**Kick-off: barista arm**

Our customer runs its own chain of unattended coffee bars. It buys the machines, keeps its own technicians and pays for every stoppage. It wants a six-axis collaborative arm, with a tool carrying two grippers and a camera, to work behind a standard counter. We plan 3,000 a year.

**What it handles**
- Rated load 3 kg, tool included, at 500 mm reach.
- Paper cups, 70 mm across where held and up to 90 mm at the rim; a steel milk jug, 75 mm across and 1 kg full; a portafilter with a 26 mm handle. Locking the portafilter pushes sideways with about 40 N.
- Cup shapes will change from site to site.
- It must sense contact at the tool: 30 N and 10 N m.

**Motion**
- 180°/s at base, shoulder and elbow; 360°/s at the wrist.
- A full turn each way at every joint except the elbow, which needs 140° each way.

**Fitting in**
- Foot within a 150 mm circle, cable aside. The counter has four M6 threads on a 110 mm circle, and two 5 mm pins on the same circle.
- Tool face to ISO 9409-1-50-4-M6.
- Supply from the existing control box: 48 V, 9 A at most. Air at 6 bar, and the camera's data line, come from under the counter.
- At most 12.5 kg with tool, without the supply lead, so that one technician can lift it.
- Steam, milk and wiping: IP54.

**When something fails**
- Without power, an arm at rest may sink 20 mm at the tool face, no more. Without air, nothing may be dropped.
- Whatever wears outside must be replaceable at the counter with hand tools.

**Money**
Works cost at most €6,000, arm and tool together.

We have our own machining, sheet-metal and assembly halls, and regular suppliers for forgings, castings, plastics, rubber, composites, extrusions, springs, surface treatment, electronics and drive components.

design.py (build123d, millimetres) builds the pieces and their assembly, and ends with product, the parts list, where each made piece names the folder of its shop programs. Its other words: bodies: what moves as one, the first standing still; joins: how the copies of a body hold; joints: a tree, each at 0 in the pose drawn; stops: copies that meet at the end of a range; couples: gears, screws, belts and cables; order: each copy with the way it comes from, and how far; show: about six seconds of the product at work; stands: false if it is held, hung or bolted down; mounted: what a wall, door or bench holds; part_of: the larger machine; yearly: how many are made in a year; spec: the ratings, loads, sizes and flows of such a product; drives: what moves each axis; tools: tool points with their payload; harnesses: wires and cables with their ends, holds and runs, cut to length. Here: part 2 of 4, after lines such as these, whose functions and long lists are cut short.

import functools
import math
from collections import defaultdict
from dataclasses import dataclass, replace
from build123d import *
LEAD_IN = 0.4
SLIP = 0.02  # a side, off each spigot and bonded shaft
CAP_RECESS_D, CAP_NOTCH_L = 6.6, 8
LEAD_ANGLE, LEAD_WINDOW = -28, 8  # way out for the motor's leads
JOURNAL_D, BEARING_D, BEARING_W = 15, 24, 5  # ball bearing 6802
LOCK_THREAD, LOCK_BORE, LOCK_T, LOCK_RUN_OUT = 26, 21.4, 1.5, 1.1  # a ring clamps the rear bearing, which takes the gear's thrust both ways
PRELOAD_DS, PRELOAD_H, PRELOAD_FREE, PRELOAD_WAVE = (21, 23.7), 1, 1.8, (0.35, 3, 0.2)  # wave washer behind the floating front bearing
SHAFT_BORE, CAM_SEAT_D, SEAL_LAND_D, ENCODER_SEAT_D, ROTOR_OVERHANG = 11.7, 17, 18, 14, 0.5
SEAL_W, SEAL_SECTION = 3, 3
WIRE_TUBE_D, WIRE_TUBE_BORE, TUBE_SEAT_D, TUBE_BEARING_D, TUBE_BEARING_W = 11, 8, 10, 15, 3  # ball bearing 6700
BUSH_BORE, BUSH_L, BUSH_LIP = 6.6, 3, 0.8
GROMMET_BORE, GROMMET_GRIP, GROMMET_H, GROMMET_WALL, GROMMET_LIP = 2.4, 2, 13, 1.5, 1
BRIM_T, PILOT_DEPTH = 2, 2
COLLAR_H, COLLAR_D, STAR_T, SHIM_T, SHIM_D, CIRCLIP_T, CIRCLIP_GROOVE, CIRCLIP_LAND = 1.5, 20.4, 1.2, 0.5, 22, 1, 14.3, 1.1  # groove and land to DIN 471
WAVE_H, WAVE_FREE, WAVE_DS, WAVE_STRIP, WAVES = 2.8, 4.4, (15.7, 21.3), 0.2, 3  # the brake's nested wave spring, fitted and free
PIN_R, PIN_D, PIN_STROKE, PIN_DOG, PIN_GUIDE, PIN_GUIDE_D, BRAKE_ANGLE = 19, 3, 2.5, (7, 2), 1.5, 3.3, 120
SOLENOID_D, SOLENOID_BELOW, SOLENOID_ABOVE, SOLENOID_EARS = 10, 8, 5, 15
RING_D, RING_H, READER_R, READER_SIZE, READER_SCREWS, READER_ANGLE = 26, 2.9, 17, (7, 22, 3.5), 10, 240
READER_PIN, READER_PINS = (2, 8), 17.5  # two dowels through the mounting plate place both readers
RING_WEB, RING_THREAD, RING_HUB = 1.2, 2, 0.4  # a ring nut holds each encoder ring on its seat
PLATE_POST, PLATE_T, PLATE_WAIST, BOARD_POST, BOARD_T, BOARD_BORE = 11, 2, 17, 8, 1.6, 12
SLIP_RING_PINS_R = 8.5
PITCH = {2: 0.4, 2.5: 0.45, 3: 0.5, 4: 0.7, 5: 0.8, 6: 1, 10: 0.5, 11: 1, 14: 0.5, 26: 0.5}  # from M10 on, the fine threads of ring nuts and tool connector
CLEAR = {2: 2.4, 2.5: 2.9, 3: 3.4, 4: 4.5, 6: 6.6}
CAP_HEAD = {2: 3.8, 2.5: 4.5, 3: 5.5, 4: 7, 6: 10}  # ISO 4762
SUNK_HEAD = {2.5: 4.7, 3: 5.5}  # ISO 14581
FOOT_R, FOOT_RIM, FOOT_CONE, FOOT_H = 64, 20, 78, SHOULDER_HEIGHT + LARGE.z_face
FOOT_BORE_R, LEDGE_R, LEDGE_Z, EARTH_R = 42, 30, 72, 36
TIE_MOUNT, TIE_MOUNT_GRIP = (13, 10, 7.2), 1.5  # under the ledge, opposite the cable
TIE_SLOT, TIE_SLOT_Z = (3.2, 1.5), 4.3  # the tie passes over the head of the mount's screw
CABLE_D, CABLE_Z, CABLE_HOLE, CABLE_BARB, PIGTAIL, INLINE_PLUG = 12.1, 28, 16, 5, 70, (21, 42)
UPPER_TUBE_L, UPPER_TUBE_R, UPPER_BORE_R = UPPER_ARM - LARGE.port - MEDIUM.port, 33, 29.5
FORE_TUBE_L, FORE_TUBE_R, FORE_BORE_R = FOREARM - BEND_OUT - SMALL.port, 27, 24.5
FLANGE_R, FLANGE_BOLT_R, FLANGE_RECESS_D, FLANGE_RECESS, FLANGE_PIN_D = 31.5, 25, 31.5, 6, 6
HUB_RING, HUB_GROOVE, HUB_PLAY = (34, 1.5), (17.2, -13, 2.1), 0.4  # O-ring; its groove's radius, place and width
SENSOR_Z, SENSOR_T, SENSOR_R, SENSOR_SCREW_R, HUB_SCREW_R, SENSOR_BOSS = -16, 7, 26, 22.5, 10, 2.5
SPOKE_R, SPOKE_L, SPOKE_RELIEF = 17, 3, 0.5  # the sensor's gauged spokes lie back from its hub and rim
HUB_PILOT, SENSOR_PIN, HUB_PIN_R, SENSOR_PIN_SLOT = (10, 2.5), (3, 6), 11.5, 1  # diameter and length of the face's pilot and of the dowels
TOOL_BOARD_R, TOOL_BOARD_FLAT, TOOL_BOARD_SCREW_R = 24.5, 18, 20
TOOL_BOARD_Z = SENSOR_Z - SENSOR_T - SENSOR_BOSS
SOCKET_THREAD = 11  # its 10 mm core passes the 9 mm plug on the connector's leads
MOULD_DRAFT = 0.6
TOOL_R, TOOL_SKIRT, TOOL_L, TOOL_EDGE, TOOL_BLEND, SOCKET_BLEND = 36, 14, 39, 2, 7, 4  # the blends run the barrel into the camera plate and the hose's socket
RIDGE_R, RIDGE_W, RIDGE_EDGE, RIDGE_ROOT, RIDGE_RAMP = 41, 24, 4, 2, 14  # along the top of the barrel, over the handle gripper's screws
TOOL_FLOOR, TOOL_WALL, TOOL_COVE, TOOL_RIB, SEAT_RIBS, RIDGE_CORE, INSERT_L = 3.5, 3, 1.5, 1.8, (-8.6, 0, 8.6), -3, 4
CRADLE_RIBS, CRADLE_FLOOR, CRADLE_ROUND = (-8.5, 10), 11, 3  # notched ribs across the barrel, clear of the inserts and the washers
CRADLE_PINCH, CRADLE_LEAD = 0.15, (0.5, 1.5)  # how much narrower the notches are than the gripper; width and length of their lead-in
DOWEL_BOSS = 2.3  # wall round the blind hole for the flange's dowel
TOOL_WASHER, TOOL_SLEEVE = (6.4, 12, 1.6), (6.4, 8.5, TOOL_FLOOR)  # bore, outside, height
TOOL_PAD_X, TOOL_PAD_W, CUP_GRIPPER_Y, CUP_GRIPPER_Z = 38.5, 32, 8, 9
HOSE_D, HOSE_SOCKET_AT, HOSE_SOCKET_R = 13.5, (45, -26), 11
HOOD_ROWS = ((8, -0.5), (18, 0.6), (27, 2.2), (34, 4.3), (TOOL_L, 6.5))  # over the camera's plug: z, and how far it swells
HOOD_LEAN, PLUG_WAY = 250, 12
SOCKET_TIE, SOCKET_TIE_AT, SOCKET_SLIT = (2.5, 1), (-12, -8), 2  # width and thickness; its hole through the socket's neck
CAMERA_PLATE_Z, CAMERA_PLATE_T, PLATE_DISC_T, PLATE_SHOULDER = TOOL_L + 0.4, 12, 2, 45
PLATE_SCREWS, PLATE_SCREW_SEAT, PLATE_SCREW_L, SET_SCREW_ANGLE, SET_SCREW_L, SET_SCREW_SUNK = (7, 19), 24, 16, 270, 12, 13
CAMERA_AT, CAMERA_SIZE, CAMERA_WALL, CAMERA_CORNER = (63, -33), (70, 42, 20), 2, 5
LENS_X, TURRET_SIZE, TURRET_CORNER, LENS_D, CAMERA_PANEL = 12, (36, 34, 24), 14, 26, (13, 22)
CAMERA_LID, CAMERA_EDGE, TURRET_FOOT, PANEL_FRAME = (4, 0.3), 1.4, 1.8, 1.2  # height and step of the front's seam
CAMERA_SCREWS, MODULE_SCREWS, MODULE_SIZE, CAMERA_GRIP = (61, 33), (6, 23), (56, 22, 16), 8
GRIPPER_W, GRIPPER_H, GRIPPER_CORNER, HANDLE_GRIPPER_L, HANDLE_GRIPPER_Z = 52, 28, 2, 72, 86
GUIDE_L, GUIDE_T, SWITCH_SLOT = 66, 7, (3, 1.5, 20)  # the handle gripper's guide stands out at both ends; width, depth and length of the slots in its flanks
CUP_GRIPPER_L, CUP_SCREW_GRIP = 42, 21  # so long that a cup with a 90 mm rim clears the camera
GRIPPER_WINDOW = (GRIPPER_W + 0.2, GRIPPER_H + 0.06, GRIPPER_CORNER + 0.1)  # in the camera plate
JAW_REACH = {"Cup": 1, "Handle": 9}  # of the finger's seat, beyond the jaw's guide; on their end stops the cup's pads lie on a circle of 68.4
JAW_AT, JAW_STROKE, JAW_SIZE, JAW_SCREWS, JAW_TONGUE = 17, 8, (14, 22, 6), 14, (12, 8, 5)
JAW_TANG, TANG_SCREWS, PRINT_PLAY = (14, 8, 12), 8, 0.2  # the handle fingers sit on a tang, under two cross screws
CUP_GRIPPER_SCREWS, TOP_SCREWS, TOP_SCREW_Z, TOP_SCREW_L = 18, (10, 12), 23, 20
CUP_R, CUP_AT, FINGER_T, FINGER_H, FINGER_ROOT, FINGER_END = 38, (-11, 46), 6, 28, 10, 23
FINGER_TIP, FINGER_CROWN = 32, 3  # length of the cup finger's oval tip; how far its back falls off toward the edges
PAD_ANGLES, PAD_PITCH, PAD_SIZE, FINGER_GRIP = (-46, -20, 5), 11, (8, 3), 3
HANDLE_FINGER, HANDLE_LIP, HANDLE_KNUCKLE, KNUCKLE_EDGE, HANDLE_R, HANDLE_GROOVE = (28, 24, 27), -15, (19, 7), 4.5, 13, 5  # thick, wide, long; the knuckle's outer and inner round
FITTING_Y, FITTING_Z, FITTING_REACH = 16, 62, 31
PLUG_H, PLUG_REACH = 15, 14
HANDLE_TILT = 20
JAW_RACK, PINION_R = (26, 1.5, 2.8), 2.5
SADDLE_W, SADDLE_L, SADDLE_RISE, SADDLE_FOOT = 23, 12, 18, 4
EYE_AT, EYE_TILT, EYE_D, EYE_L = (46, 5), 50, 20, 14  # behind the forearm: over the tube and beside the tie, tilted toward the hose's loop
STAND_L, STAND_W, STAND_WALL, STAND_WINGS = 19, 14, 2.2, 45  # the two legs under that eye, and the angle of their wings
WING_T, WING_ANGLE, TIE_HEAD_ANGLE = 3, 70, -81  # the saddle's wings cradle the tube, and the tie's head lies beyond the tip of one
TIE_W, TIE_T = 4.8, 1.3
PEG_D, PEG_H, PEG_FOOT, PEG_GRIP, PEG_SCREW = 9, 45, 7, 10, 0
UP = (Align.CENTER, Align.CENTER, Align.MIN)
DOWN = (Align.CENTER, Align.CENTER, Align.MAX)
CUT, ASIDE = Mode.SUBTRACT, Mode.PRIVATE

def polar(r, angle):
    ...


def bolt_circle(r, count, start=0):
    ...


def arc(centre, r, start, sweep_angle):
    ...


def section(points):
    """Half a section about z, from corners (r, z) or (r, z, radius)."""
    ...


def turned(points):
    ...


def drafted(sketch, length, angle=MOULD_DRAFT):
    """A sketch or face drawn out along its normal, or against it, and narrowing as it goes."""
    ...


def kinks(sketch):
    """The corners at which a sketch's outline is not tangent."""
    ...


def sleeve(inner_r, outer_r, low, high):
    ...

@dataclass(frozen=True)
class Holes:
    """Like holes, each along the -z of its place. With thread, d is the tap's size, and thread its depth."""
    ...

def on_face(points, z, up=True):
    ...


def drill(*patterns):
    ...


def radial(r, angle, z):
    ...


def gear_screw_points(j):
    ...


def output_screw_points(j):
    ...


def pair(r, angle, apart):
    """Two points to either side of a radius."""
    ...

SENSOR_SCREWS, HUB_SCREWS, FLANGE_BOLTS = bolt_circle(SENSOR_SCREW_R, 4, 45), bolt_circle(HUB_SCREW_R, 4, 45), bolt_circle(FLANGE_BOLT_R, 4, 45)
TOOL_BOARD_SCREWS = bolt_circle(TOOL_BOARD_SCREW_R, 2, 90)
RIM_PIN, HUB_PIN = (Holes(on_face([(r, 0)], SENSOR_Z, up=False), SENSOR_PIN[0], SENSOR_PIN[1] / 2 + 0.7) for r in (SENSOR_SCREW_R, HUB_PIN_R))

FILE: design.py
def make_tool_board():
    with BuildPart() as board:
        with BuildSketch():
            Circle(TOOL_BOARD_R)
            Rectangle(2 * TOOL_BOARD_FLAT, 3 * TOOL_BOARD_R, mode=Mode.INTERSECT)
        extrude(amount=BOARD_T)
        drill(Holes(on_face(TOOL_BOARD_SCREWS, BOARD_T), 2.2, BOARD_T))
    return board.part


# ================================================================ Barista tool
TOOL_BOLTS = bolt_circle(FLANGE_BOLT_R, 4, 45 + HANDLE_TILT)
TILTED = Rot(0, 0, HANDLE_TILT)  # the handle gripper's jaws slide along its y
TOP_SCREW_SEAT = RIDGE_R - 0.6
TOP_SCREW_PLACES = [TILTED * Pos(side * TOP_SCREWS[0] / 2, -TOP_SCREW_SEAT, TOP_SCREW_Z + end * TOP_SCREWS[1] / 2) * Rot(90, 0, 0)
                    for side in (-1, 1) for end in (-1, 1)]
TOP_HOLES = Holes([place * Pos(0, 0, 0.6) for place in TOP_SCREW_PLACES], CLEAR[3], 8, sink=SUNK_HEAD[3] + 1.6)
PAD = Pos(TOOL_PAD_X, CUP_GRIPPER_Y, TOOL_L) * Rot(0, MOULD_DRAFT, 0) * radial(0, 0, CUP_GRIPPER_Z - TOOL_L)
PAD_HOLES = Holes([PAD * place for place in on_face(pair(0, 0, CUP_GRIPPER_SCREWS), 0)], 5, INSERT_L + 1)
HOSE_SOCKET = Pos(*HOSE_SOCKET_AT) * Rot(0, 0, math.degrees(math.atan2(*HOSE_SOCKET_AT[::-1])))  # +x points away from the barrel
SOCKET_NECK = HOSE_SOCKET * Pos(0, 0, SOCKET_TIE_AT[1])
TIE_HOLE = Holes([SOCKET_NECK * Pos(SOCKET_TIE_AT[0], 0, 0) * radial(HOSE_SOCKET_R + 1, -90, 0)], 3.2, 2 * HOSE_SOCKET_R + 2)
CAMERA_SCREW_POINTS = [(sx * CAMERA_SCREWS[0] / 2, sy * CAMERA_SCREWS[1] / 2) for sx, sy in ((-1, -1), (1, -1), (1, 1))]
MODULE_SCREW_POINTS = [(x, 0) for x in MODULE_SCREWS]


def camera_plate_outline():
    """A disc that closes the barrel. Its rim leaves the round on a tangent, and sweeps up to the camera's wing."""
    (x, y), (length, width, _), r, (cos, sin) = CAMERA_AT, CAMERA_SIZE, TOOL_R + 0.2, polar(1, HANDLE_TILT)
    top, low, end = y - width / 2, y + width / 2, x + length / 2
    heel, crest = (-r * cos, -r * sin), (-(r + top * sin) / cos, top)
    corners = [(end, top), (end, low), (TOOL_PAD_X, low), (TOOL_PAD_X, CUP_GRIPPER_Y + TOOL_PAD_W / 2)]
    chin = polar(r, math.degrees(math.asin(corners[-1][1] / r)))
    with BuildSketch() as flat:
        with BuildLine():
            Polyline(heel, crest, *corners, chin)
            ThreePointArc(chin, (0, r), heel)
        make_face()
        for corner in (crest, *corners, chin):
            fillet(flat.vertices().sort_by_distance((*corner, 0))[0], PLATE_SHOULDER if corner == crest else CAMERA_CORNER)
    return flat.sketch


def tool_outline(z, inset=0, pad_inset=0):
    """The barrel's round, run out into the hose's socket and the pad of the cup gripper."""
    with BuildSketch(Plane.XY.offset(z)) as outline:
        Circle(TOOL_R - inset)
        with Locations((TOOL_PAD_X - pad_inset, CUP_GRIPPER_Y + TOOL_PAD_W / 2 - inset)):
            RectangleRounded(TOOL_R / 2, TOOL_PAD_W + HOSE_SOCKET_R - inset, CAMERA_CORNER - inset, align=(Align.MAX, Align.MAX))
        with Locations(HOSE_SOCKET):
            SlotCenterPoint((-TOOL_R / 2, 0), (0, 0), 2 * (HOSE_SOCKET_R - inset))
        fillet(kinks(outline), SOCKET_BLEND + inset)
    return outline


def tool_ridge():
    """It rises from the barrel's rear edge, and runs on to the camera plate."""
    low, high = TOOL_EDGE - TOOL_SKIRT, RIDGE_R + RIDGE_EDGE
    with BuildPart() as ridge:
        with BuildSketch(TILTED * Pos(0, 0, TOOL_L)) as outline:
            RectangleRounded(RIDGE_W, RIDGE_R, RIDGE_EDGE, align=(Align.CENTER, Align.MAX))
            Circle(TOOL_R - 0.1)
            fillet(kinks(outline), RIDGE_ROOT)
        add(drafted(outline, low - TOOL_L))
        revolve(section([(0, low), (TOOL_R - 1, low), (high, low + RIDGE_RAMP), (high, TOOL_L), (0, TOOL_L)]), Axis.Z, mode=Mode.INTERSECT)
    return ridge.part


def tool_blend():
    """The cove between the barrel and the back of the camera plate."""
    r, lip = TOOL_R - 0.2, TOOL_L - 1
    with BuildPart() as blend:
        revolve(section([(0, lip - TOOL_BLEND - 1), (r, lip - TOOL_BLEND - 1), (r, lip, TOOL_BLEND - 0.1), (r + TOOL_BLEND, lip), (r + TOOL_BLEND + 0.1, TOOL_L), (0, TOOL_L)]), Axis.Z)
        with BuildSketch(Plane.XY.offset(TOOL_L)) as outline:
            add(camera_plate_outline())
        add(drafted(outline, -2 * TOOL_BLEND, 4), mode=Mode.INTERSECT)
        split(bisect_by=Plane(HOSE_SOCKET * Rot(90, 0, 0)))
    return blend.part


def tool_hood(inset=0):
    """The hose's socket swells over the camera's plug, and runs out into the plate."""
    with BuildPart() as hood:
        for z, swell in HOOD_ROWS:
            with BuildSketch(Pos(*polar(0.8 * max(swell, 0), HOOD_LEAN), z) * HOSE_SOCKET):
                SlotCenterPoint((-HOSE_SOCKET_R, 0), (0, 0), 2 * (HOSE_SOCKET_R + swell - inset))
        loft()
    return hood.part


def cradle_rib():
    """The narrow edges of its notch have no draft, so that they pinch along their whole length"""
    half, (wide, length) = (GRIPPER_H - CRADLE_PINCH) / 2, CRADLE_LEAD
    edge = [(half, CRADLE_FLOOR, CRADLE_ROUND), (half, TOOL_L - length), (half + wide, TOOL_L)]
    with BuildPart() as rib:
        with BuildSketch(Plane.XY.offset(RIDGE_CORE)) as outline:
            Rectangle(3 * TOOL_R, TOOL_RIB + 0.6)
        add(drafted(outline, TOOL_L - RIDGE_CORE))
        extrude(section(edge + [(-x, *rest) for x, *rest in reversed(edge)]), amount=TOOL_RIB, both=True, mode=CUT)
    return rib.part


def tool_room():
    """The hollow, with the ribs that seat the handle gripper. Two cradle its flanks, and take the side load off its screws"""
    with BuildPart() as room:
        with BuildSketch(TILTED * Pos(0, 0, TOOL_L)) as outline:  # under the ridge
            RectangleRounded(RIDGE_W - 2 * TOOL_WALL, RIDGE_R - TOOL_WALL, 1, align=(Align.CENTER, Align.MAX))
        add(drafted(outline, RIDGE_CORE - TOOL_L))
        revolve(section([(0, RIDGE_CORE), (TOOL_R - 1.2, RIDGE_CORE), (TOOL_R - 1.6, TOOL_FLOOR + 2), (0, TOOL_FLOOR + 2)]), Axis.Z, mode=CUT)
        barrel = drafted(tool_outline(TOOL_L, TOOL_WALL, INSERT_L - 0.2), TOOL_FLOOR - TOOL_L)
        add(barrel.fillet(TOOL_COVE, barrel.edges().group_by(Axis.Z)[0]))
        add(tool_hood(TOOL_WALL))
        seats = [Pos(x, -GRIPPER_W / 2 + 0.18) for x in SEAT_RIBS]
        for place in (*seats, Rot(0, 0, 180) * Pos(0, -GRIPPER_W / 2 - 0.4)):
            with BuildSketch(TILTED * place * Pos(0, 0, RIDGE_CORE)) as rib:
                Rectangle(TOOL_RIB + 0.6, TOOL_R, align=(Align.CENTER, Align.MAX))
            add(drafted(rib, TOOL_L - RIDGE_CORE), mode=CUT)
        for y in CRADLE_RIBS:
            add(TILTED * Pos(0, y) * cradle_rib(), mode=CUT)
        with BuildSketch(TILTED * Pos(0, -FLANGE_BOLT_R)) as boss:  # over the flange's dowel
            Circle(FLANGE_PIN_D / 2 + DOWEL_BOSS)
        add(drafted(boss, FLANGE_RECESS + 1 + DOWEL_BOSS), mode=CUT)
    return room.part


def tool_moulding():
    """It parts on its front face, and needs no slide."""
    with BuildPart() as body:
        add(drafted(tool_outline(TOOL_L), -TOOL_L - TOOL_SKIRT))
        fillet(body.edges().group_by(Axis.Z)[0], TOOL_EDGE)
        for feature in (tool_ridge(), tool_hood(), tool_blend()):
            add(feature)
        add(tool_room(), mode=CUT)
        with BuildSketch(Plane.XY.offset(-TOOL_SKIRT)) as outline:  # inside the skirt, which reaches over the flange
            add(tool_outline(0, TOOL_WALL + 0.3, TOOL_WALL + 0.5).sketch)
            with Locations(HOSE_SOCKET):
                Circle(HOSE_SOCKET_R - 1, mode=CUT)
            fillet(kinks(outline), TOOL_COVE + 0.3)
        skirt = drafted(outline, TOOL_SKIRT)
        add(skirt.fillet(TOOL_COVE, skirt.edges().group_by(Axis.Z)[-1]), mode=CUT)
        pilot = FLANGE_RECESS_D / 2 - 0.1  # for the recess of the ISO 9409-1-50 flange
        revolve(section([(pilot - 2.5, 0), (pilot - 2.3, -3), (pilot - 0.6, -3), (pilot, -2.4), (pilot, 0)]), Axis.Z)
        with BuildSketch(HOSE_SOCKET * Pos(0, 0, -TOOL_SKIRT)) as outline:  # slit socket of the hose
            Circle(HOSE_D / 2 + 0.2)
            with Locations(Rot(0, 0, 60)):
                Rectangle(HOSE_SOCKET_R + 1, SOCKET_SLIT, align=(Align.MIN, Align.CENTER))
        add(drafted(outline, TOOL_SKIRT), mode=CUT)
        drill(Holes(on_face(TOOL_BOLTS, TOOL_FLOOR), TOOL_SLEEVE[1] + 0.1, TOOL_FLOOR), Holes(on_face([HOSE_SOCKET_AT], TOOL_FLOOR), PLUG_WAY, TOOL_FLOOR))
        with BuildSketch(TILTED * Pos(0, -FLANGE_BOLT_R)) as outline:  # for the flange's dowel
            Circle(FLANGE_PIN_D / 2 + 0.15)
        add(drafted(outline, FLANGE_RECESS + 1), mode=CUT)
    return body.part


def make_tool_body():
    with BuildPart() as body:
        add(tool_moulding())
        drill(PAD_HOLES, TOP_HOLES, TIE_HOLE)
    return body.part


CAMERA_PLATE_POINTS = [(CAMERA_AT[0] + x, CAMERA_AT[1] + y) for x, y in CAMERA_SCREW_POINTS + MODULE_SCREW_POINTS]
CAMERA_SEATS = Holes(on_face(CAMERA_PLATE_POINTS, 0, up=False), 6, CAMERA_PLATE_T - CAMERA_GRIP)
PLATE_SCREW_PLACES = [TILTED * Pos(0, -up, 0) * radial(PLATE_SCREW_SEAT, 180, CAMERA_PLATE_T / 2) for up in PLATE_SCREWS]
RIM_SEATS = Holes([place * Pos(0, 0, TOOL_R + 1 - PLATE_SCREW_SEAT) for place in PLATE_SCREW_PLACES], 6, TOOL_R + 1 - PLATE_SCREW_SEAT)
SET_SCREW_WAY = Holes([radial(CAMERA_SIZE[1] / 2 - CAMERA_AT[1], SET_SCREW_ANGLE, CAMERA_PLATE_T / 2)], CLEAR[4], SET_SCREW_SUNK)
SET_SCREW_HOLE = Holes([SET_SCREW_WAY.places[0] * Pos(0, 0, -SET_SCREW_SUNK)], 4, SET_SCREW_L + 6, thread=SET_SCREW_L + 4)


def make_camera_plate():
    """Two screws draw it against the flank of the handle gripper's metal body, so that no plastic lies between that and the camera."""
    with BuildPart() as plate:
        extrude(camera_plate_outline(), amount=CAMERA_PLATE_T)
        with BuildSketch(TILTED * Pos(0, 0, PLATE_DISC_T)):  # below the yoke only a thin lid is left
            Rectangle(3 * TOOL_R, 2 * TOOL_R, align=(Align.CENTER, Align.MIN))
        extrude(amount=CAMERA_PLATE_T, mode=CUT)
        with BuildSketch():
            RectangleRounded(*GRIPPER_WINDOW, rotation=90 + HANDLE_TILT)
            with Locations(HOSE_SOCKET_AT):
                Circle(PLUG_WAY / 2)
        extrude(amount=CAMERA_PLATE_T, mode=CUT)
        drill(Holes(CAMERA_SEATS.places, CLEAR[3], CAMERA_PLATE_T), CAMERA_SEATS, Holes(PLATE_SCREW_PLACES, CLEAR[3], PLATE_SCREW_L), RIM_SEATS, SET_SCREW_WAY, SET_SCREW_HOLE)
    return plate.part


def camera_form(inset=0):
    """Box and turret, inset from the outside; the inner one leaves screw bosses in three corners."""
    (length, width, height), (lid, ledge) = CAMERA_SIZE, CAMERA_LID
    with BuildPart() as form:
        with BuildSketch() as outline:
            Rectangle(length - 2 * (inset or ledge), width - 2 * (inset or ledge))
            if inset:
                with Locations(*[(x + math.copysign(2, x), y + math.copysign(2, y)) for x, y in CAMERA_SCREW_POINTS]):
                    Rectangle(9.4, 9.4, mode=CUT)
            fillet(outline.vertices(), 2 if inset else CAMERA_CORNER - ledge)
        add(drafted(outline, height - inset))
        fillet(form.edges().group_by(Axis.Z)[-1], CAMERA_EDGE)
        with BuildSketch(Pos(LENS_X, 0, height - inset)) as outline:
            RectangleRounded(TURRET_SIZE[0] - 2 * inset, TURRET_SIZE[1] - 2 * inset, TURRET_CORNER - inset)
        add(drafted(outline, TURRET_SIZE[2]))
        fillet(form.faces().filter_by(Plane.XY).sort_by(Axis.Z)[1].inner_wires()[0].edges(), TURRET_FOOT)
        fillet(form.edges().group_by(Axis.Z)[-1], CAMERA_EDGE)
        if not inset:  # the front is moulded in one with the walls, and its seam is a step
            with BuildSketch() as outline:
                RectangleRounded(length, width, CAMERA_CORNER)
            add(drafted(outline, height - lid))
    return form.part


def make_camera_housing():
    (length, _, height), (high, wide) = CAMERA_SIZE, CAMERA_PANEL
    with BuildPart() as housing:
        add(camera_form())
        for inset, proud in ((0, 0.4), (PANEL_FRAME, 0.9)):  # the framed panel on its end runs down to the parting
            with BuildSketch(Pos(length / 2, 0)) as outline:
                Rectangle(2 * proud, wide - 2 * inset)
            add(drafted(outline, high - inset))
        add(camera_form(CAMERA_WALL), mode=CUT)
        drill(Holes([Pos(LENS_X, 0, height + TURRET_SIZE[2])], LENS_D + 0.6, CAMERA_WALL + CAMERA_EDGE))
        add(camera_pilots(), mode=CUT)
    return housing.part


def camera_pilots():
    deep = CAMERA_SIZE[2] - CAMERA_WALL
    return [Pos(x, y) * turned([(0, 0), (1.25, 0), (1.05, deep), (0, deep)]) for x, y in CAMERA_SCREW_POINTS]


FINGER_SCREWS = {"Cup": on_face(pair(0, 0, JAW_SCREWS), FINGER_GRIP),
                 "Handle": [Pos(side * TANG_SCREWS / 2, 0, 0) * radial(JAW_TANG[1] / 2 + FINGER_GRIP, 90, JAW_TANG[2] / 2) for side in (-1, 1)]}
PAD_FLATS = [Pos(CUP_AT[0], 0, CUP_AT[1]) * Rot(0, 90 - a, 0) * Pos(0, 0, CUP_R + 0.2) for a in PAD_ANGLES]
PAD_SEATS = [flat * Pos(0, side * PAD_PITCH / 2, 0) for flat in PAD_FLATS for side in (-1, 1)]


def finger_holes(kind):
    return Holes([seat * Pos(0, 0, FINGER_ROOT) for seat in FINGER_SCREWS[kind]], 6.2, FINGER_ROOT), Holes(FINGER_SCREWS[kind], CLEAR[3], FINGER_GRIP + 1)


def make_cup_finger():
    """It stands on its jaw at the origin, and closes toward -x."""
    back, cup = CUP_R + FINGER_T, Plane((CUP_AT[0], 0, CUP_AT[1]), x_dir=(-1, 0, 0), z_dir=(0, 1, 0)).location
    with BuildPart() as finger:
        with BuildSketch(cup * Plane.XZ.location):  # the blade has a crowned back
            with BuildLine():
                rim = Polyline((back - FINGER_CROWN, -FINGER_H / 2), (CUP_R, -FINGER_H / 2), (CUP_R, FINGER_H / 2), (back - FINGER_CROWN, FINGER_H / 2))
                ThreePointArc(rim @ 0, (back, 0), rim @ 1)
            make_face()
            fillet(vertices(), 1.2)
        revolve(axis=Axis(cup))
        with BuildSketch(Plane.XZ):
            SlotArc(arc(CUP_AT, CUP_R, -70, 70 + FINGER_END), 2 * FINGER_T + 1)
        extrude(amount=FINGER_H, both=True, mode=Mode.INTERSECT)
        with BuildSketch(Plane.YZ):  # oval tip
            with Locations((0, CUP_AT[1] + polar(back, FINGER_END)[1] - FINGER_TIP)):
                Ellipse(FINGER_H / 2 + 0.2, FINGER_TIP)
                Rectangle(FINGER_H + 1, CUP_AT[1], align=(Align.CENTER, Align.MAX))
        extrude(amount=CUP_R, both=True, mode=Mode.INTERSECT)
        with BuildSketch(Plane.XZ) as root:
            Polygon((-7, 0), (9, 0), (21, 19), (-7, 19), align=None)
            fillet(root.vertices().sort_by_distance((9, 0, 0))[0], 3)
            with Locations(CUP_AT):
                Circle(CUP_R + 0.5, mode=CUT)
        extrude(amount=JAW_SIZE[1] / 2 + 1, both=True)
        with BuildSketch(Plane.XZ):  # a flat for each row of pads
            with Locations(*[Pos(*CUP_AT) * Rot(0, 0, a) for a in PAD_ANGLES]):
                Polygon((0, 0), (CUP_R - 1, -6), (CUP_R + 0.2, -4.3), (CUP_R + 0.2, 4.3), (CUP_R - 1, 6), align=None)
        extrude(amount=FINGER_H, both=True, mode=CUT)
        drill(*finger_holes("Cup"))
    return finger.part


def make_handle_finger():
    """A rounded knuckle with a groove for the portafilter's handle; it closes toward -x."""
    (thick, wide, length), (tang_x, tang_y, tang_z) = HANDLE_FINGER, JAW_TANG
    with BuildPart() as finger:
        with BuildSketch(Plane.XZ) as side:
            with Locations((HANDLE_LIP, 0)):
                Rectangle(thick, length, align=Align.MIN)
            for x, z, radius in ((thick, length, HANDLE_KNUCKLE[0]), (0, length, HANDLE_KNUCKLE[1]), (thick, 0, KNUCKLE_EDGE + 0.5)):
                fillet(side.vertices().sort_by_distance((HANDLE_LIP + x, z, 0))[0], radius)
        extrude(amount=wide / 2, both=True)
        fillet(finger.edges().filter_by(Plane.XZ), KNUCKLE_EDGE)
        with Locations((HANDLE_LIP + HANDLE_GROOVE - HANDLE_R, 0)):
            Cylinder(HANDLE_R, length, align=UP, mode=CUT)
        with Locations((0, -PRINT_PLAY)):  # the screws draw one cheek against the tang
            Box(tang_x + 2 * PRINT_PLAY, tang_y + 2 * PRINT_PLAY, tang_z + 0.5, align=UP, mode=CUT)
        drill(*finger_holes("Handle"))
    return finger.part


# ================================================================ Hose carriers: the tube's axis is z, the hose lies toward +x
def teardrop(r, nose, centre):
    """A circle about the origin, run out by tangents to a smaller one on x."""
    angle = math.degrees(math.acos((r - nose) / centre))
    (x, y), (u, v) = polar(r, angle), polar(nose, angle)
    with BuildSketch() as outline:
        with BuildLine():
            ThreePointArc((x, y), (-r, 0), (x, -y))
            Line((x, -y), (centre + u, -v))
            ThreePointArc((centre + u, -v), (centre + nose, 0), (centre + u, v))
            Line((centre + u, v), (x, y))
        make_face()
    return outline.sketch


def strapped(tube_r, more):
    """The outline that a tie draws round the tube and the saddle's foot, grown by more."""
    return teardrop(tube_r + more, 8 + more, tube_r + SADDLE_FOOT - 8)


def tie_loop(tube_r, thick, wide):
    with BuildPart() as loop:
        extrude(strapped(tube_r, thick), amount=wide / 2, both=True)
        extrude(strapped(tube_r, 0), amount=wide, both=True, mode=CUT)
    return loop.part


def tie_tunnel(tube_r, side):
    """Half of the way for the tie, from one wing to the middle. Along the wing it is open"""
    reach, length = tube_r + WING_T, tube_r + SADDLE_RISE
    with BuildPart() as tunnel:
        with BuildSketch(Plane((length / 2, side * reach, 0), x_dir=(1, 0, 0), z_dir=(0, side, 0)), mode=ASIDE) as outline:
            Rectangle(length, TIE_W + 1.4)
        add(drafted(outline, -reach))
        with BuildSketch():
            add(strapped(tube_r, 0))
            Rectangle(4 * tube_r, HOSE_D, mode=Mode.INTERSECT)
            with Locations((tube_r + SADDLE_RISE, 0)):
                Circle(SADDLE_W / 2)
        extrude(amount=SADDLE_L, both=True, mode=CUT)
    return tunnel.part


def make_upper_saddle():
    tube_r = UPPER_TUBE_R
    hose, (x, y) = tube_r + SADDLE_RISE, polar(2 * tube_r, WING_ANGLE)
    with BuildPart() as saddle:
        with BuildSketch() as outline:
            add(teardrop(tube_r + WING_T, SADDLE_W / 2, hose))
            Polygon((0, 0), (x, -y), (2 * hose, 0), (x, y), align=None, mode=Mode.INTERSECT)
            Circle(tube_r, mode=CUT)
            fillet(vertices().sort_by(Axis.X)[:4], 1)
        add(drafted(outline, SADDLE_L / 2))
        with Locations((hose, 0)):
            Cone(HOSE_D / 2, HOSE_D / 2 + 0.2, SADDLE_L / 2, align=UP, mode=CUT)
        mirror(about=Plane.XY)
        for side in (-1, 1):
            add(tie_tunnel(tube_r, side), mode=CUT)
    return saddle.part


EYE = Pos(FORE_TUBE_R + EYE_AT[0], 0, EYE_AT[1]) * Rot(0, EYE_TILT, 0)  # the hose runs along its z


def eye_bore():
    """It widens to a bell mouth, where the hose swings."""
    r, mouth = HOSE_D / 2, EYE_L / 2
    return EYE * turned([(0, -EYE_L), (r - 0.1, -EYE_L), (r + 0.15, mouth - 1.2, 2), (r + 1.5, mouth + 0.1), (0, mouth + 0.1)])


def make_forearm_saddle():
    r, (x, y) = FORE_TUBE_R, polar(2 * FORE_TUBE_R, STAND_WINGS)
    corners = [(r + 1, end * (STAND_L / 2 - 1)) for end in (1, -1)] + [tuple(at(EYE, 0.5 - HOSE_D / 2, 0, end * (EYE_L / 2 - 0.4))[::2]) for end in (-1, 1)]
    with BuildPart() as saddle:
        with BuildSketch(Plane.XZ) as side:
            Rectangle(4 * r, STAND_L)
        add(drafted(side, 2 * r))
        with BuildSketch(mode=ASIDE) as wings:
            Circle(r + WING_T)
            Polygon((0, 0), (x, -y), (4 * r, 0), (x, y), align=None, mode=Mode.INTERSECT)
            Circle(r, mode=CUT)
            fillet(vertices().sort_by(Axis.X)[:4], 1)
        extrude(wings.sketch, amount=STAND_L, both=True, mode=Mode.INTERSECT)
        with BuildSketch(Plane.XZ) as legs:
            Polygon(*corners, align=None)
        add(drafted(legs, STAND_W / 2))
        with BuildSketch(Plane.XZ.offset(STAND_W / 2)) as window:
            Polygon(*corners, align=None)
            offset(amount=-STAND_WALL)
            Rectangle(2 * (r + SADDLE_FOOT + 0.2), STAND_L, mode=CUT)
            fillet(window.vertices(), 0.8)
        add(drafted(window, -STAND_W / 2), mode=CUT)
        add(tie_tunnel(r, -1), mode=CUT)
        with BuildSketch(EYE * Plane.XZ.location) as side:
            Rectangle(2 * EYE_D, EYE_L)
        add(drafted(side, EYE_D) & EYE * Cylinder(EYE_D / 2, 2 * EYE_L, mode=ASIDE))
        mirror(about=Plane.XZ)
        add(eye_bore(), mode=CUT)
    return saddle.part


def make_hose_peg():
    """It stands in a screw recess of the base cap, under that screw, and bends away from a knock."""
    foot, r = CAP_RECESS_D / 2 - 0.15, PEG_D / 2
    return turned([(1.6, 0), (foot, 0), (foot + 0.1, PEG_FOOT), (r + 2, PEG_FOOT), (r + 1.9, PEG_FOOT + 2.5, 1.5), (r + 0.2, PEG_FOOT + 6, 4), (r - 0.15, PEG_H, 0.5),
                   (3.3, PEG_H), (2.95, PEG_GRIP), (1.7, PEG_GRIP)])


# ================================================================ Bought units inside a joint
def race(j):
    """Radius and height of the crossed rollers' path, and half the width of its vee."""
    return j.gear[2] / 2 + 0.1, j.z_seat - (j.gear_screws[3] + BRIM_T) / 2, j.roller / math.sqrt(2)


def make_flexspline(j):
    _, outside, ring, pitch, _, _ = j.gear
    r, low, top = pitch / 2, j.z_ring + 0.5, j.z_seat
    with BuildPart() as hat:
        revolve(section([(r - 0.4, low), (r, low), (r, top - 0.9), (ring / 2 + 1, top - 0.9), (ring / 2 + 1, top - BRIM_T), (outside / 2 - 0.2, top - BRIM_T),
                         (outside / 2 - 0.2, top), (ring / 2 + 1, top), (ring / 2 + 1, top - 0.5), (r - 0.4, top - 0.5)]), Axis.Z)
        drill(Holes(on_face(gear_screw_points(j), top), CLEAR[j.gear_screws[1]], BRIM_T))
    return hat.part


def make_outer_race(j):
    (r, z, vee), outside, low, top = race(j), j.gear[1] / 2 - SLIP, j.z_seat - j.gear_screws[3], j.z_seat - BRIM_T
    with BuildPart() as ring:
        revolve(section([(r, low), (outside, low), (outside, top - LEAD_IN), (outside - LEAD_IN, top), (r, top), (r, z + vee), (r + vee, z), (r, z - vee)]), Axis.Z)
        drill(Holes(on_face(gear_screw_points(j), top), CLEAR[j.gear_screws[1]], top - low))
    return ring.part


def make_crossed_rollers(j):
    """The full ring of rollers as one body"""
    r, z, vee = race(j)
    return turned([(r - vee + 0.08, z), (r + 0.04, z - vee + 0.04), (r + vee, z), (r + 0.04, z + vee - 0.04)])

def make_ring_gear(j):
    """Circular spline and inner race in one."""
    (r, z, vee), pitch, top = race(j), j.gear[3] / 2, j.z_seat - BRIM_T
    outside, teeth = j.gear[2] / 2 - SLIP, j.z_ring + 0.5 + j.gear[5]
    edge = vee - (r - outside)
    with BuildPart() as ring:
        revolve(section([(pitch + 0.05, j.z_ring), (outside - 0.5, j.z_ring), (outside, j.z_ring + 0.5), (outside, z - edge), (r - vee, z), (outside, z + edge),
                         (outside, top), (pitch + 1, top), (pitch + 1, teeth), (pitch + 0.05, teeth)]), Axis.Z)
        drill(Holes(on_face(output_screw_points(j), j.z_ring, up=False), j.gear_screws[1], 7))
    return ring.part


def make_wave_generator(j):
    """The oval cam in its thin bearing, drawn round"""
    r, low, top = j.gear[3] / 2 - 0.45, j.z_ring + 0.5, j.z_ring + 0.5 + j.gear[5]
    with BuildPart() as cam:
        revolve(section([(CAM_SEAT_D / 2, low), (r, low), (r, top), (CAM_SEAT_D / 2 + 0.2, top), (CAM_SEAT_D / 2, top - 0.2)]), Axis.Z)
        for z in (low, top):
            revolve(section(sleeve(r - 3, r - 0.8, z - 0.6, z + 0.6)), Axis.Z, mode=CUT)
    return cam.part


def make_stator(j):
    _, stack, _, bore, _, slots, _ = j.motor
    with BuildPart() as stator:
        with BuildSketch():
            Circle(j.stator_r)
            Circle(bore / 2, mode=CUT)
            with PolarLocations(bore / 2, slots, 180 / slots + LEAD_ANGLE):
                Rectangle(2.4, 1.2, mode=CUT)
        extrude(amount=stack)
    return stator.part


def make_windings(j):
    _, stack, tall, bore, _, slots, _ = j.motor
    with BuildPart() as windings:
        for low in (-tall, stack):
            revolve(section(sleeve(bore / 2 + 1.3, j.stator_r - 1.8, low, low + tall)), Axis.Z)
        with Locations((0, 0, -tall), (0, 0, stack + tall)):
            with PolarLocations((bore / 2 + j.stator_r) / 2, slots, 180 / slots + LEAD_ANGLE):
                Box(j.stator_r - bore / 2, 0.8, 1.5 * tall, mode=CUT)
    return windings.part


def make_rotor(j):
    _, stack, _, bore, shaft, _, poles = j.motor
    low, high = -ROTOR_OVERHANG, stack + ROTOR_OVERHANG
    with BuildPart() as rotor:
        revolve(section([(shaft / 2 + 0.5, low), (bore / 2 - 0.5, low), (bore / 2 - 0.5, high), (shaft / 2, high), (shaft / 2, low + 0.5)]), Axis.Z)
        with PolarLocations(bore / 2 - 0.5, poles):
            Box(4, 0.5, 3 * stack, mode=CUT)
    return rotor.part


def ball_track(r, wide):
    """The row of balls, as a ridge of the outer ring in a groove of the inner"""
    return [(r, 0.32 * wide), (r - 0.1 * wide, 0.38 * wide), (r - 0.1 * wide, 0.62 * wide), (r, 0.68 * wide)]


def make_bearing_inner(bore, outside, wide):
    r, track, edge = bore / 2, bore / 2 + (outside - bore) / 6 - 0.05, 0.06 * wide
    return turned([(r + edge, 0), (track, 0), *ball_track(track, wide), (track, wide), (r + edge, wide), (r, wide - edge), (r, edge)])


def make_bearing_outer(bore, outside, wide):
    r, track, edge = outside / 2, bore / 2 + (outside - bore) / 6, 0.06 * wide
    return turned([(track, 0), (r - edge, 0), (r, edge), (r, wide - edge), (r - edge, wide), (track, wide), *ball_track(track, wide)[::-1]])


def make_lip_seal(shaft_d):
    """Its back lies on z = 0, and the lip points up, toward the grease."""
    r, outside = shaft_d / 2, shaft_d / 2 + SEAL_SECTION
    return turned([(r + 0.8, 0), (outside - 0.4, 0), (outside, 0.4), (outside, SEAL_W), (outside - 0.9, SEAL_W), (outside - 0.9, 0.9), (r + 1.3, 0.9),
                   (r + 0.7, SEAL_W - 0.4), (r, SEAL_W - 0.6), (r, SEAL_W - 1.2)])


def wave_washer(radii, height, thick, waves, press):
    """It stands by press into the piece at each side."""
    rise = (height - thick) / 2 + press
    edges = [Edge.make_spline([(*polar(r, a), rise - press + rise * math.cos(math.radians(waves * a))) for a in range(0, 360, 15)], periodic=True)
             for r in radii]
    with BuildPart() as washer:
        extrude(Face.make_surface_from_curves(*edges), amount=thick, dir=(0, 0, 1))
    return washer.part


def make_wave_washer(turns):
    """Its nested turns are drawn as closed rings, nearly as fitted; free, it is WAVE_FREE high"""
    turn = wave_washer([d / 2 for d in WAVE_DS], WAVE_H - (turns - 1) * WAVE_STRIP, WAVE_STRIP - 0.01, WAVES, 0.15)
    return Compound([Pos(0, 0, k * WAVE_STRIP) * turn.solid() for k in range(turns)])


def make_preload_washer():
    return wave_washer([d / 2 for d in PRELOAD_DS], PRELOAD_H, *PRELOAD_WAVE)


def make_lock_ring():
    with BuildPart() as ring:
        with BuildSketch():
            Circle(LOCK_THREAD / 2)
            Circle(LOCK_BORE / 2, mode=CUT)
            with PolarLocations(LOCK_BORE / 2, 4):  # for the key
                Rectangle(1.6, 2, mode=CUT)
        extrude(amount=LOCK_T)
    return ring.part


def make_shim():
    return turned(sleeve(JOURNAL_D / 2 + 0.05, SHIM_D / 2, 0, SHIM_T))


def make_circlip():
    r = CIRCLIP_GROOVE / 2
    with BuildPart() as clip:
        with BuildSketch():
            with Locations((0, 0.4)):
                Circle(r + 1.8)
            with Locations((-3.2, -r - 1), (3.2, -r - 1)):
                Circle(1.9)
                Circle(0.85, mode=CUT)
            Circle(r, mode=CUT)
            Rectangle(3, 2 * r, align=(Align.CENTER, Align.MAX), mode=CUT)
        extrude(amount=CIRCLIP_T)
    return clip.part


def make_solenoid():
    """Its ears lie on the mounting plate at z = 0; the return spring is inside."""
    with BuildPart() as solenoid:
        with Locations((0, 0, -SOLENOID_BELOW)):
            Cylinder(SOLENOID_D / 2, SOLENOID_BELOW + SOLENOID_ABOVE, align=UP)
        with BuildSketch():
            SlotCenterToCenter(SOLENOID_EARS, 5, rotation=90)
        extrude(amount=1.5)
        drill(Holes(on_face(pair(0, 0, SOLENOID_EARS), 1.5), CLEAR[2], 1.5), Holes([Pos(0, 0, 3)], PIN_D + 0.1, SOLENOID_BELOW + 4),
              Holes([Pos(0, 0, 3)], 4.1, 6 + PIN_STROKE))
    return solenoid.part


def make_brake_pin():
    """Drawn in, as it is while the arm has power. The dog drops between the star's arms. The nose runs free in the end shield, which backs it up under a blow."""
    tip, r, dog, top = -PLATE_T - PLATE_POST - PIN_GUIDE, PIN_D / 2, PIN_DOG[0] / 2, -SOLENOID_BELOW - 0.1
    low = top - PIN_DOG[1]
    return turned([(0, tip), (r - 0.3, tip), (r, tip + 0.3), (r, low), (dog - 0.2, low), (dog, low + 0.2), (dog, top), (r, top), (r, -3), (2, -3), (2, 3), (0, 3)])


def make_encoder_ring(bore, hub=0, drop=0):
    """A hub stands it on the inner ring of a bearing, and a dropped rim reaches down round that bearing."""
    r, rim, top = bore / 2, RING_D / 2, RING_H - drop
    foot = [(r, -hub), (r + 0.7, -hub), (r + 0.7, 0)] if hub else [(r, 0)]
    skirt = [(rim - 2, 0), (rim - 2, -drop)] if drop else []
    return turned([*foot, *skirt, (rim, -drop), (rim, top), (rim - 2, top), (rim - 2, RING_WEB), (r, RING_WEB)])


def make_ring_nut(d):
    with BuildPart() as nut:
        with BuildSketch():
            Circle(d / 2 + 2.5)
            Circle(d / 2, mode=CUT)
            with PolarLocations(d / 2 + 2.5, 4):
                Rectangle(2, 2, mode=CUT)
        extrude(amount=RING_H - RING_WEB)
    return nut.part


def make_reader(hole_d):
    """Two dowels give it its gap to the ring, 0.5 within 0.1; the screws only clamp it."""
    with BuildPart() as reader:
        with BuildSketch():
            RectangleRounded(*READER_SIZE[:2], 1)
        extrude(amount=READER_SIZE[2])
        for apart, d in ((READER_SCREWS, hole_d), (READER_PINS, READER_PIN[0] + 2 * SLIP)):
            drill(Holes(on_face(pair(0, 0, apart), READER_SIZE[2]), d, READER_SIZE[2]))
    return reader.part


def make_tube_bush():
    """It lines a mouth of the wire tube, whose end lies on z = 0."""
    r, seat, lip = BUSH_BORE / 2, WIRE_TUBE_BORE / 2, TUBE_SEAT_D / 2 - 0.4
    return turned([(r, -BUSH_L), (seat - 0.3, -BUSH_L), (seat, 0.5 - BUSH_L), (seat, 0), (lip, 0), (lip, BUSH_LIP), (r, BUSH_LIP, 1.2)])


def make_wire_grommet():
    """It sits in the board's bore. Only the tip of its sleeve grips the wires, so that they twist over the joint's whole length, and not in the plugs."""
    r, wide, seat, lip, top = GROMMET_BORE / 2, BUSH_BORE / 2, BOARD_BORE / 2, BOARD_T + GROMMET_LIP, BOARD_T + GROMMET_H
    return turned([(wide, -GROMMET_LIP, 0.8), (seat + GROMMET_LIP, -GROMMET_LIP, 0.6), (seat + GROMMET_LIP, 0), (seat, 0), (seat, BOARD_T),
                   (seat + GROMMET_LIP, BOARD_T), (seat + GROMMET_LIP, lip, 0.6), (wide + GROMMET_WALL, lip, 1), (r + 0.8 + GROMMET_WALL, top, 1),
                   (r, top, 0.5), (r, top - GROMMET_GRIP), (r + 1, top - GROMMET_GRIP - 1)])


def make_slip_ring_case():
    """It stands on the board at z = 0, on four solder pins."""
    with BuildPart() as case:
        revolve(section([(4.05, 0), (SLIP_RING_PINS_R + 1.2, 0), (SLIP_RING_PINS_R + 1.2, 1.5), (6.25, 1.5), (6.25, 13), (0, 13), (0, 11.1), (4.05, 11.1)]), Axis.Z)
        with Locations(*bolt_circle(SLIP_RING_PINS_R, 4, 45)):
            Cylinder(0.45, BOARD_T + 1, align=DOWN)
    return case.part


SLIP_RING_STUB, STUB_R, COUPLING_L = BOARD_T + BOARD_POST, 3, 4


def make_slip_ring_rotor():
    return turned([(0, -SLIP_RING_STUB), (STUB_R - LEAD_IN, -SLIP_RING_STUB), (STUB_R, LEAD_IN - SLIP_RING_STUB), (STUB_R, 0), (4, 0), (4, 11), (0, 11)])


def make_coupling_sleeve():
    """Squeezed between the slip ring's rotor and the wire tube, so that the board can be lifted off."""
    return turned(sleeve(STUB_R - 0.1, WIRE_TUBE_BORE / 2 + 0.1, 0, COUPLING_L))


def make_hub_ring():
    with BuildPart() as ring:
        Torus(sum(HUB_RING) / 2, HUB_RING[1] / 2)
    return ring.part


def make_force_sensor():
    """Hub and rim, joined by four gauged spokes that nothing touches. Each is centred by a pilot and clocked by a dowel."""
    back = SENSOR_Z - SENSOR_T
    with BuildPart() as sensor:
        revolve(section([(0, back), (SENSOR_R - SLIP, back), (SENSOR_R - SLIP, SENSOR_Z - 0.5), (SENSOR_R - 0.5, SENSOR_Z), (0, SENSOR_Z)]), Axis.Z)
        with BuildSketch(Plane.XY.offset(back)):
            for angle in range(0, 360, 90):
                SlotArc(arc((0, 0), SPOKE_R, angle + 15, 60), SPOKE_L)
        extrude(amount=SENSOR_T, mode=CUT)
        free = SPOKE_L / 2 + SPOKE_RELIEF
        revolve(section(sleeve(SPOKE_R - free, SPOKE_R + free, SENSOR_Z - SPOKE_RELIEF, SENSOR_Z)), Axis.Z, mode=CUT)
        drill(Holes([Pos(0, 0, SENSOR_Z)], HUB_PILOT[0], HUB_PILOT[1] + 0.5))
        with BuildSketch(Plane.XY.offset(SENSOR_Z)):  # radial slots, so that the dowels only clock the face and the body
            with Locations((HUB_PIN_R, 0), (SENSOR_SCREW_R, 0)):
                SlotCenterToCenter(SENSOR_PIN_SLOT, SENSOR_PIN[0] + 0.02)
        extrude(amount=-RIM_PIN.depth, mode=CUT)
        with Locations(*on_face(TOOL_BOARD_SCREWS, back)):
            Cylinder(2.2, SENSOR_BOSS, align=DOWN)
        screws = on_face(SENSOR_SCREWS + HUB_SCREWS, back, up=False)
        drill(Holes(screws, CLEAR[3], SENSOR_T), Holes(screws, 5.8, 3), Holes(on_face(TOOL_BOARD_SCREWS, TOOL_BOARD_Z, up=False), 2, 6))
    return sensor.part


# ================================================================ Bought units outside
def make_tool_socket():
    with BuildPart() as socket:
        r = SOCKET_THREAD / 2
        revolve(section([(0, -5), (r, -5), (r, 0), (r + 0.75, 0), (r + 0.75, 1.5), (r + 0.25, 2), (4, 2), (4, 8), (3, 8), (3, 7), (0, 7)]), Axis.Z)
        drill(Holes(on_face([(0, 0), *bolt_circle(1.9, 7)], 7), 0.8, 3))
    return socket.part


def make_tool_plug():
    """Angled and moulded; it screws onto the socket, and its cable leaves toward +x."""
    with BuildPart() as plug:
        revolve(section([(0, 8), (4, 8), (4, 3), (5, 3), (5, 9), (4.5, 9), (4.5, PLUG_H + 4.5, 3), (0, PLUG_H + 4.5)]), Axis.Z)
        with Locations(radial(0, 0, PLUG_H)):
            Cone(4, 2.8, PLUG_REACH, align=UP)
    return plug.part


def make_base_cable():
    """The moulded pigtail without its inline connector: strain relief and cable, along +x from the foot's axis."""
    plug_r, start, end = INLINE_PLUG[0] / 2, FOOT_R + 4, FOOT_R + PIGTAIL
    with BuildPart() as cable:
        with BuildLine():
            Spline((start, 0, CABLE_Z), (end, 0, plug_r), tangents=((1, 0, 0), (1, 0, 0)))
        with BuildSketch(radial(start, 0, CABLE_Z)):
            Circle(CABLE_D / 2)
        sweep()
        length, grip = start - FOOT_BORE_R, CABLE_HOLE / 2 + 0.25
        barb = [(0, -CABLE_BARB), (grip - 0.8, -CABLE_BARB), (grip + 1, -1.7), (grip + 1, -1.2)]  # it springs out behind the foot's wall
        add(radial(FOOT_BORE_R, 0, CABLE_Z) * turned([*barb, (grip, -1.2), (grip, length - 4), (CABLE_D / 2 + 0.6, length + 0.5), (0, length + 0.5)]))
    return cable.part


def make_base_connector():
    r, length = INLINE_PLUG[0] / 2, INLINE_PLUG[1]
    with BuildPart() as plug:
        revolve(section([(0, 0), (r, 0, 2), (r, length, 0.8), (r - 2, length), (r - 2, length - 10), (0, length - 10)]), Axis.Z)
        for z in (8, 28):
            revolve(section(sleeve(r - 0.5, r + 1, z, z + 1)), Axis.Z, mode=CUT)
        with Locations(*on_face([(0, 0), *bolt_circle(4.5, 5)], length - 10)):
            Cylinder(0.8, 7, align=UP)
    return plug.part


def gripper_body(length):
    """The jaws slide along x on its face, z = 0; pistons, rack and pinion are inside."""
    with BuildPart() as body:
        with BuildSketch():
            RectangleRounded(GRIPPER_W, GRIPPER_H, GRIPPER_CORNER)
        extrude(amount=-length)
        with Locations(*[(side * (JAW_AT - JAW_STROKE / 2), 0, 0) for side in (-1, 1)]):
            Box(JAW_TONGUE[0] + JAW_STROKE, JAW_TONGUE[1] - 2.9, JAW_TONGUE[2], align=DOWN, mode=CUT)
            with Locations((0, 0, -1.95)):
                Box(JAW_TONGUE[0] + JAW_STROKE, JAW_TONGUE[1] + 0.1, JAW_TONGUE[2] - 1.9, align=DOWN, mode=CUT)
        with Locations((0, 0, -JAW_TONGUE[2])):
            Box(2 * JAW_AT + JAW_TONGUE[0], JAW_TONGUE[1] + 0.1, JAW_RACK[2] + 0.3, align=DOWN, mode=CUT)
            Cylinder(1.55, 6.05, align=DOWN, mode=CUT)
        with BuildSketch(Plane.XY.offset(-GUIDE_T - 0.6)):  # joint between guide and cylinder
            Rectangle(GRIPPER_W + 1, GRIPPER_H + 1)
            RectangleRounded(GRIPPER_W - 1, GRIPPER_H - 1, 1.5, mode=CUT)
        extrude(amount=0.6, mode=CUT)
    return body.part


CUP_PORT = Pos(FITTING_Y, 0, 0) * radial(GRIPPER_H / 2, 90, -CUP_GRIPPER_L / 2)
SWITCH_LEAD = Pos(0, -9, 0) * radial(GRIPPER_W / 2, 0, 19 - CUP_GRIPPER_L)


def make_cup_gripper():
    with BuildPart() as gripper:
        add(gripper_body(CUP_GRIPPER_L))
        screws = on_face(pair(0, 0, CUP_GRIPPER_SCREWS), 0)
        drill(Holes(screws, CLEAR[4], CUP_GRIPPER_L), Holes(screws, 7.5, CUP_GRIPPER_L - CUP_SCREW_GRIP), Holes([CUP_PORT], 5, 5))
    return gripper.part


HANDLE_GRIPPER = Pos(0, 0, HANDLE_GRIPPER_Z) * Rot(0, 0, 90 + HANDLE_TILT)
HANDLE_THREADS = [HANDLE_GRIPPER.inverse() * place * Pos(0, 0, GRIPPER_W / 2 - TOP_SCREW_SEAT) for place in TOP_SCREW_PLACES]
HANDLE_THREADS += [HANDLE_GRIPPER.inverse() * Pos(0, 0, CAMERA_PLATE_Z) * place * Pos(0, 0, GRIPPER_H / 2 - PLATE_SCREW_SEAT) for place in PLATE_SCREW_PLACES]
HANDLE_PORT = TILTED * Pos(0, FITTING_Y, 0) * radial(GRIPPER_H / 2, 0, FITTING_Z)


def make_handle_gripper():
    with BuildPart() as gripper:
        add(gripper_body(HANDLE_GRIPPER_L))
        with BuildSketch():
            RectangleRounded(GUIDE_L, GRIPPER_H, GRIPPER_CORNER)
            Rectangle(GRIPPER_W - 2 * GRIPPER_CORNER, GRIPPER_H, mode=CUT)
        extrude(amount=-GUIDE_T)
        wide, deep, length = SWITCH_SLOT
        with Locations(*[(0, side * GRIPPER_H / 2, -GUIDE_T - 3) for side in (-1, 1)]):
            Box(wide, 2 * deep, length, align=DOWN, mode=CUT)
        drill(Holes(HANDLE_THREADS, 3, 7), Holes([HANDLE_GRIPPER.inverse() * HANDLE_PORT], 5, 5))
    return gripper.part


def jaw_holes(kind):
    places = [Pos(JAW_REACH[kind], 0, JAW_SIZE[2]) * seat * Pos(0, 0, -FINGER_GRIP) for seat in FINGER_SCREWS[kind]]
    return places, 3, JAW_SIZE[2] if kind == "Cup" else JAW_TANG[1]


def make_jaw(kind):
    reach = JAW_REACH[kind]
    with BuildPart() as jaw:
        with Locations((-JAW_TONGUE[0] / 2, 0, 0.05)):
            Box(reach + (JAW_TONGUE[0] + JAW_SIZE[0]) / 2, JAW_SIZE[1], JAW_SIZE[2] - 0.05, align=(Align.MIN, Align.CENTER, Align.MIN))
        if kind == "Handle":
            with Locations((reach, 0, JAW_SIZE[2])):
                Box(*JAW_TANG, align=UP)
            chamfer(jaw.edges().group_by(Axis.Z)[-1], 2 * LEAD_IN)
        with Locations((0, 0, 0.05)):
            Box(JAW_TONGUE[0], JAW_TONGUE[1] - 3, 3, align=DOWN)
        with Locations((0, 0, -2)):
            Box(*JAW_TONGUE[:2], JAW_TONGUE[2] - 2, align=DOWN)
        for length, drop in ((JAW_TONGUE[0], 0), (JAW_RACK[0], 0.2)):  # the rack, without its teeth
            with Locations((JAW_TONGUE[0] / 2, JAW_TONGUE[1] / 2, -JAW_TONGUE[2] - drop)):
                Box(length, *JAW_RACK[1:], align=Align.MAX)
        drill(Holes(*jaw_holes(kind)))
    return jaw.part


def make_pinion():
    return turned([(0, -0.05), (PINION_R - 0.05, -0.05), (PINION_R - 0.05, -3), (1.5, -3), (1.5, -6), (0, -6)])


def make_straight_fitting():
    return turned([(1, -4), (2.5, -4), (2.5, 0), (4.5, 0), (4.5, 10), (3.2, 10), (3.2, 11), (4.2, 11), (4.2, 12), (2, 12), (2, 2), (1, 2)])


def make_elbow_fitting():
    """A long elbow: the thread points to -z, the tube leaves toward +x."""
    with BuildPart() as fitting:
        revolve(section([(0, -4), (2.5, -4), (2.5, 0), (4, 0), (4, FITTING_REACH + 5, 1), (0, FITTING_REACH + 5)]), Axis.Z)
        with Locations(radial(0, 0, FITTING_REACH)):
            Cylinder(3.7, 14, align=UP)
            Cylinder(2, 14, align=UP, mode=CUT)
        drill(Holes([Pos(0, 0, FITTING_REACH)], 2, FITTING_REACH + 4))
    return fitting.part


def make_camera():
    front = CAMERA_SIZE[2] + TURRET_SIZE[2] + 2
    with BuildPart() as camera:
        Box(*MODULE_SIZE, align=UP)
        add(Pos(LENS_X, 0, 0) * turned([(0, MODULE_SIZE[2]), (8, MODULE_SIZE[2]), (8, CAMERA_SIZE[2]), (LENS_D / 2, CAMERA_SIZE[2] + 4), (LENS_D / 2, front, 0.8),
                                             (LENS_D / 2 - 3, front), (LENS_D / 2 - 5, front - 2), (0, front - 2)]))
        drill(Holes(on_face(MODULE_SCREW_POINTS, 0, up=False), 3, 6))
        drill(Holes(on_face([(HOSE_SOCKET_AT[0] - CAMERA_AT[0], HOSE_SOCKET_AT[1] - CAMERA_AT[1])], 0, up=False), 8, 7))  # M8 socket, IEC 61076-2-104
    return camera.part


def make_finger_pad():
    d, high = PAD_SIZE
    return turned([(0, -high), (0.42 * d, -high), (d / 2, 0), (0, 0)])


def make_tie(tube_r):
    with BuildPart() as tie:
        add(tie_loop(tube_r, TIE_T, TIE_W))
        with Locations(radial(tube_r + 0.5, TIE_HEAD_ANGLE, 0)):
            Box(7.9, 8, 5.1, align=UP)
    return tie.part


def make_socket_tie():
    """It pinches the slit socket on the hose."""
    (wide, thick), back = SOCKET_TIE, SOCKET_TIE_AT[0] + SOCKET_TIE[1] / 2
    r = HOSE_SOCKET_R - (TOOL_L - SOCKET_TIE_AT[1] - wide / 2) * math.tan(math.radians(MOULD_DRAFT))
    with BuildPart() as tie:
        with BuildSketch(mode=ASIDE) as inside:
            Circle(r)
            Rectangle(-back, 2 * r, align=(Align.MAX, Align.CENTER))
        extrude(offset(inside.sketch, thick, mode=ASIDE), amount=wide / 2, both=True)
        extrude(inside.sketch, amount=wide, both=True, mode=CUT)
        with Locations(radial(r + 0.3, 15, 0)):
            Box(4.8, 5, 3.6, align=UP)
    return tie.part


def make_tie_mount():
    length, wide, high = TIE_MOUNT
    with BuildPart() as mount:
        Box(length, wide, high, align=UP)
        with Locations((0, 0, TIE_SLOT_Z)):
            Box(TIE_SLOT[0], wide, TIE_SLOT[1], align=UP, mode=CUT)
        drill(Holes([Pos(0, 0, high)], 6, high - TIE_MOUNT_GRIP), Holes([Pos(0, 0, high)], 3.2, high))
    return mount.part


# ================================================================ Fasteners
def screw(d, length, head, key, corners=6):
    """The head is a list of corners from its bearing face upward; key is the drive's width."""
    top = head[-1][1]
    with BuildPart() as part:
        revolve(section([(0, -length), (0.38 * d, -length), (d / 2, 0.12 * d - length), *head, (0, top)]), Axis.Z)
        with BuildSketch(Plane.XY.offset(top)):
            RegularPolygon(key / 2, corners, major_radius=False)
        extrude(amount=-0.4 * d, mode=CUT)
    return part.part


def make_cap_screw(d, length):
    r = CAP_HEAD[d] / 2
    return screw(d, length, [(d / 2, 0), (r, 0), (r, 0.9 * d), (r - 0.1 * d, d)], {2: 1.5, 2.5: 2, 3: 2.5, 4: 3, 6: 5}[d])


def make_pan_screw(d, length):
    r, high = {3: (2.8, 2.4), 2.9: (2.75, 2.4), 4: (4, 3.1)}[d]
    return screw(d, length, [(d / 2, 0), (r, 0), (r, 0.45 * high), (0.85 * r, 0.8 * high), (0.57 * r, high)], 0.75 * d)


def make_sunk_screw(d, length, head_d):
    return screw(d, length, [(d / 2, -0.2 - (head_d - d) / 2), (head_d / 2, -0.2), (head_d / 2, 0)], 0.7 * d)


def make_set_screw(d, length):
    return screw(d, length, [(d / 2, 0)], d / 2)


def make_standoff(length, stud):
    with BuildPart() as standoff:
        with BuildSketch():
            RegularPolygon(2.75, 6, major_radius=False, rotation=30)
        extrude(amount=length)
        Cylinder(1.5, stud, align=DOWN)
        drill(Holes([Pos(0, 0, length)], 3, 6))
    return standoff.part


def make_ring(bore, outside, height):
    return turned(sleeve(bore / 2, outside / 2, 0, height))


def make_dowel(d, length):
    r, edge = d / 2, d / 10
    return turned([(0, 0), (r - edge, 0), (r, edge), (r, length - edge), (r - edge, length), (0, length)])


# ================================================================ Parts list
def made(name, material, finish, **more):
    return {name: {"folder": name.lower().replace(" ", "_"), "material": material, "finish": finish, **more}}


def bought(name, what, material, finish, grams, **more):
    return {name: {"bought": what, "material": material, "finish": finish, "grams": grams, **more}}


def standard(name, what, **more):
    return {name: {"bought": what, **more}}


def at(frame, *point):
    return [round(v, 4) for v in (frame * Pos(*point)).position]


def way(frame, x=0, y=0, z=0):
    return [round(v, 7) for v in ((frame * Pos(x, y, z)).position - frame.position).normalized()]


def tapped(places, d, depth):
    return [{"male": False, "d": d, "pitch": PITCH[d], "from": at(p, 0, 0, 0), "to": at(p, 0, 0, -depth)} for p in places]


def stud(d, start, end, pitch=None):
    return [{"male": True, "d": d, "pitch": pitch or PITCH[d], "from": [0, 0, -start], "to": [0, 0, -end]}]


def planned(*patterns):
    return [thread for holes in patterns if holes.thread for thread in tapped(holes.places, holes.d, holes.thread)]


GREY, BLUE, BRIGHT, TOOL_GREY, FINGER_GREY = "#6b6d70 paint", "#79aede plastic", "aluminium", "#8d949e plastic", "#6e7178 plastic"
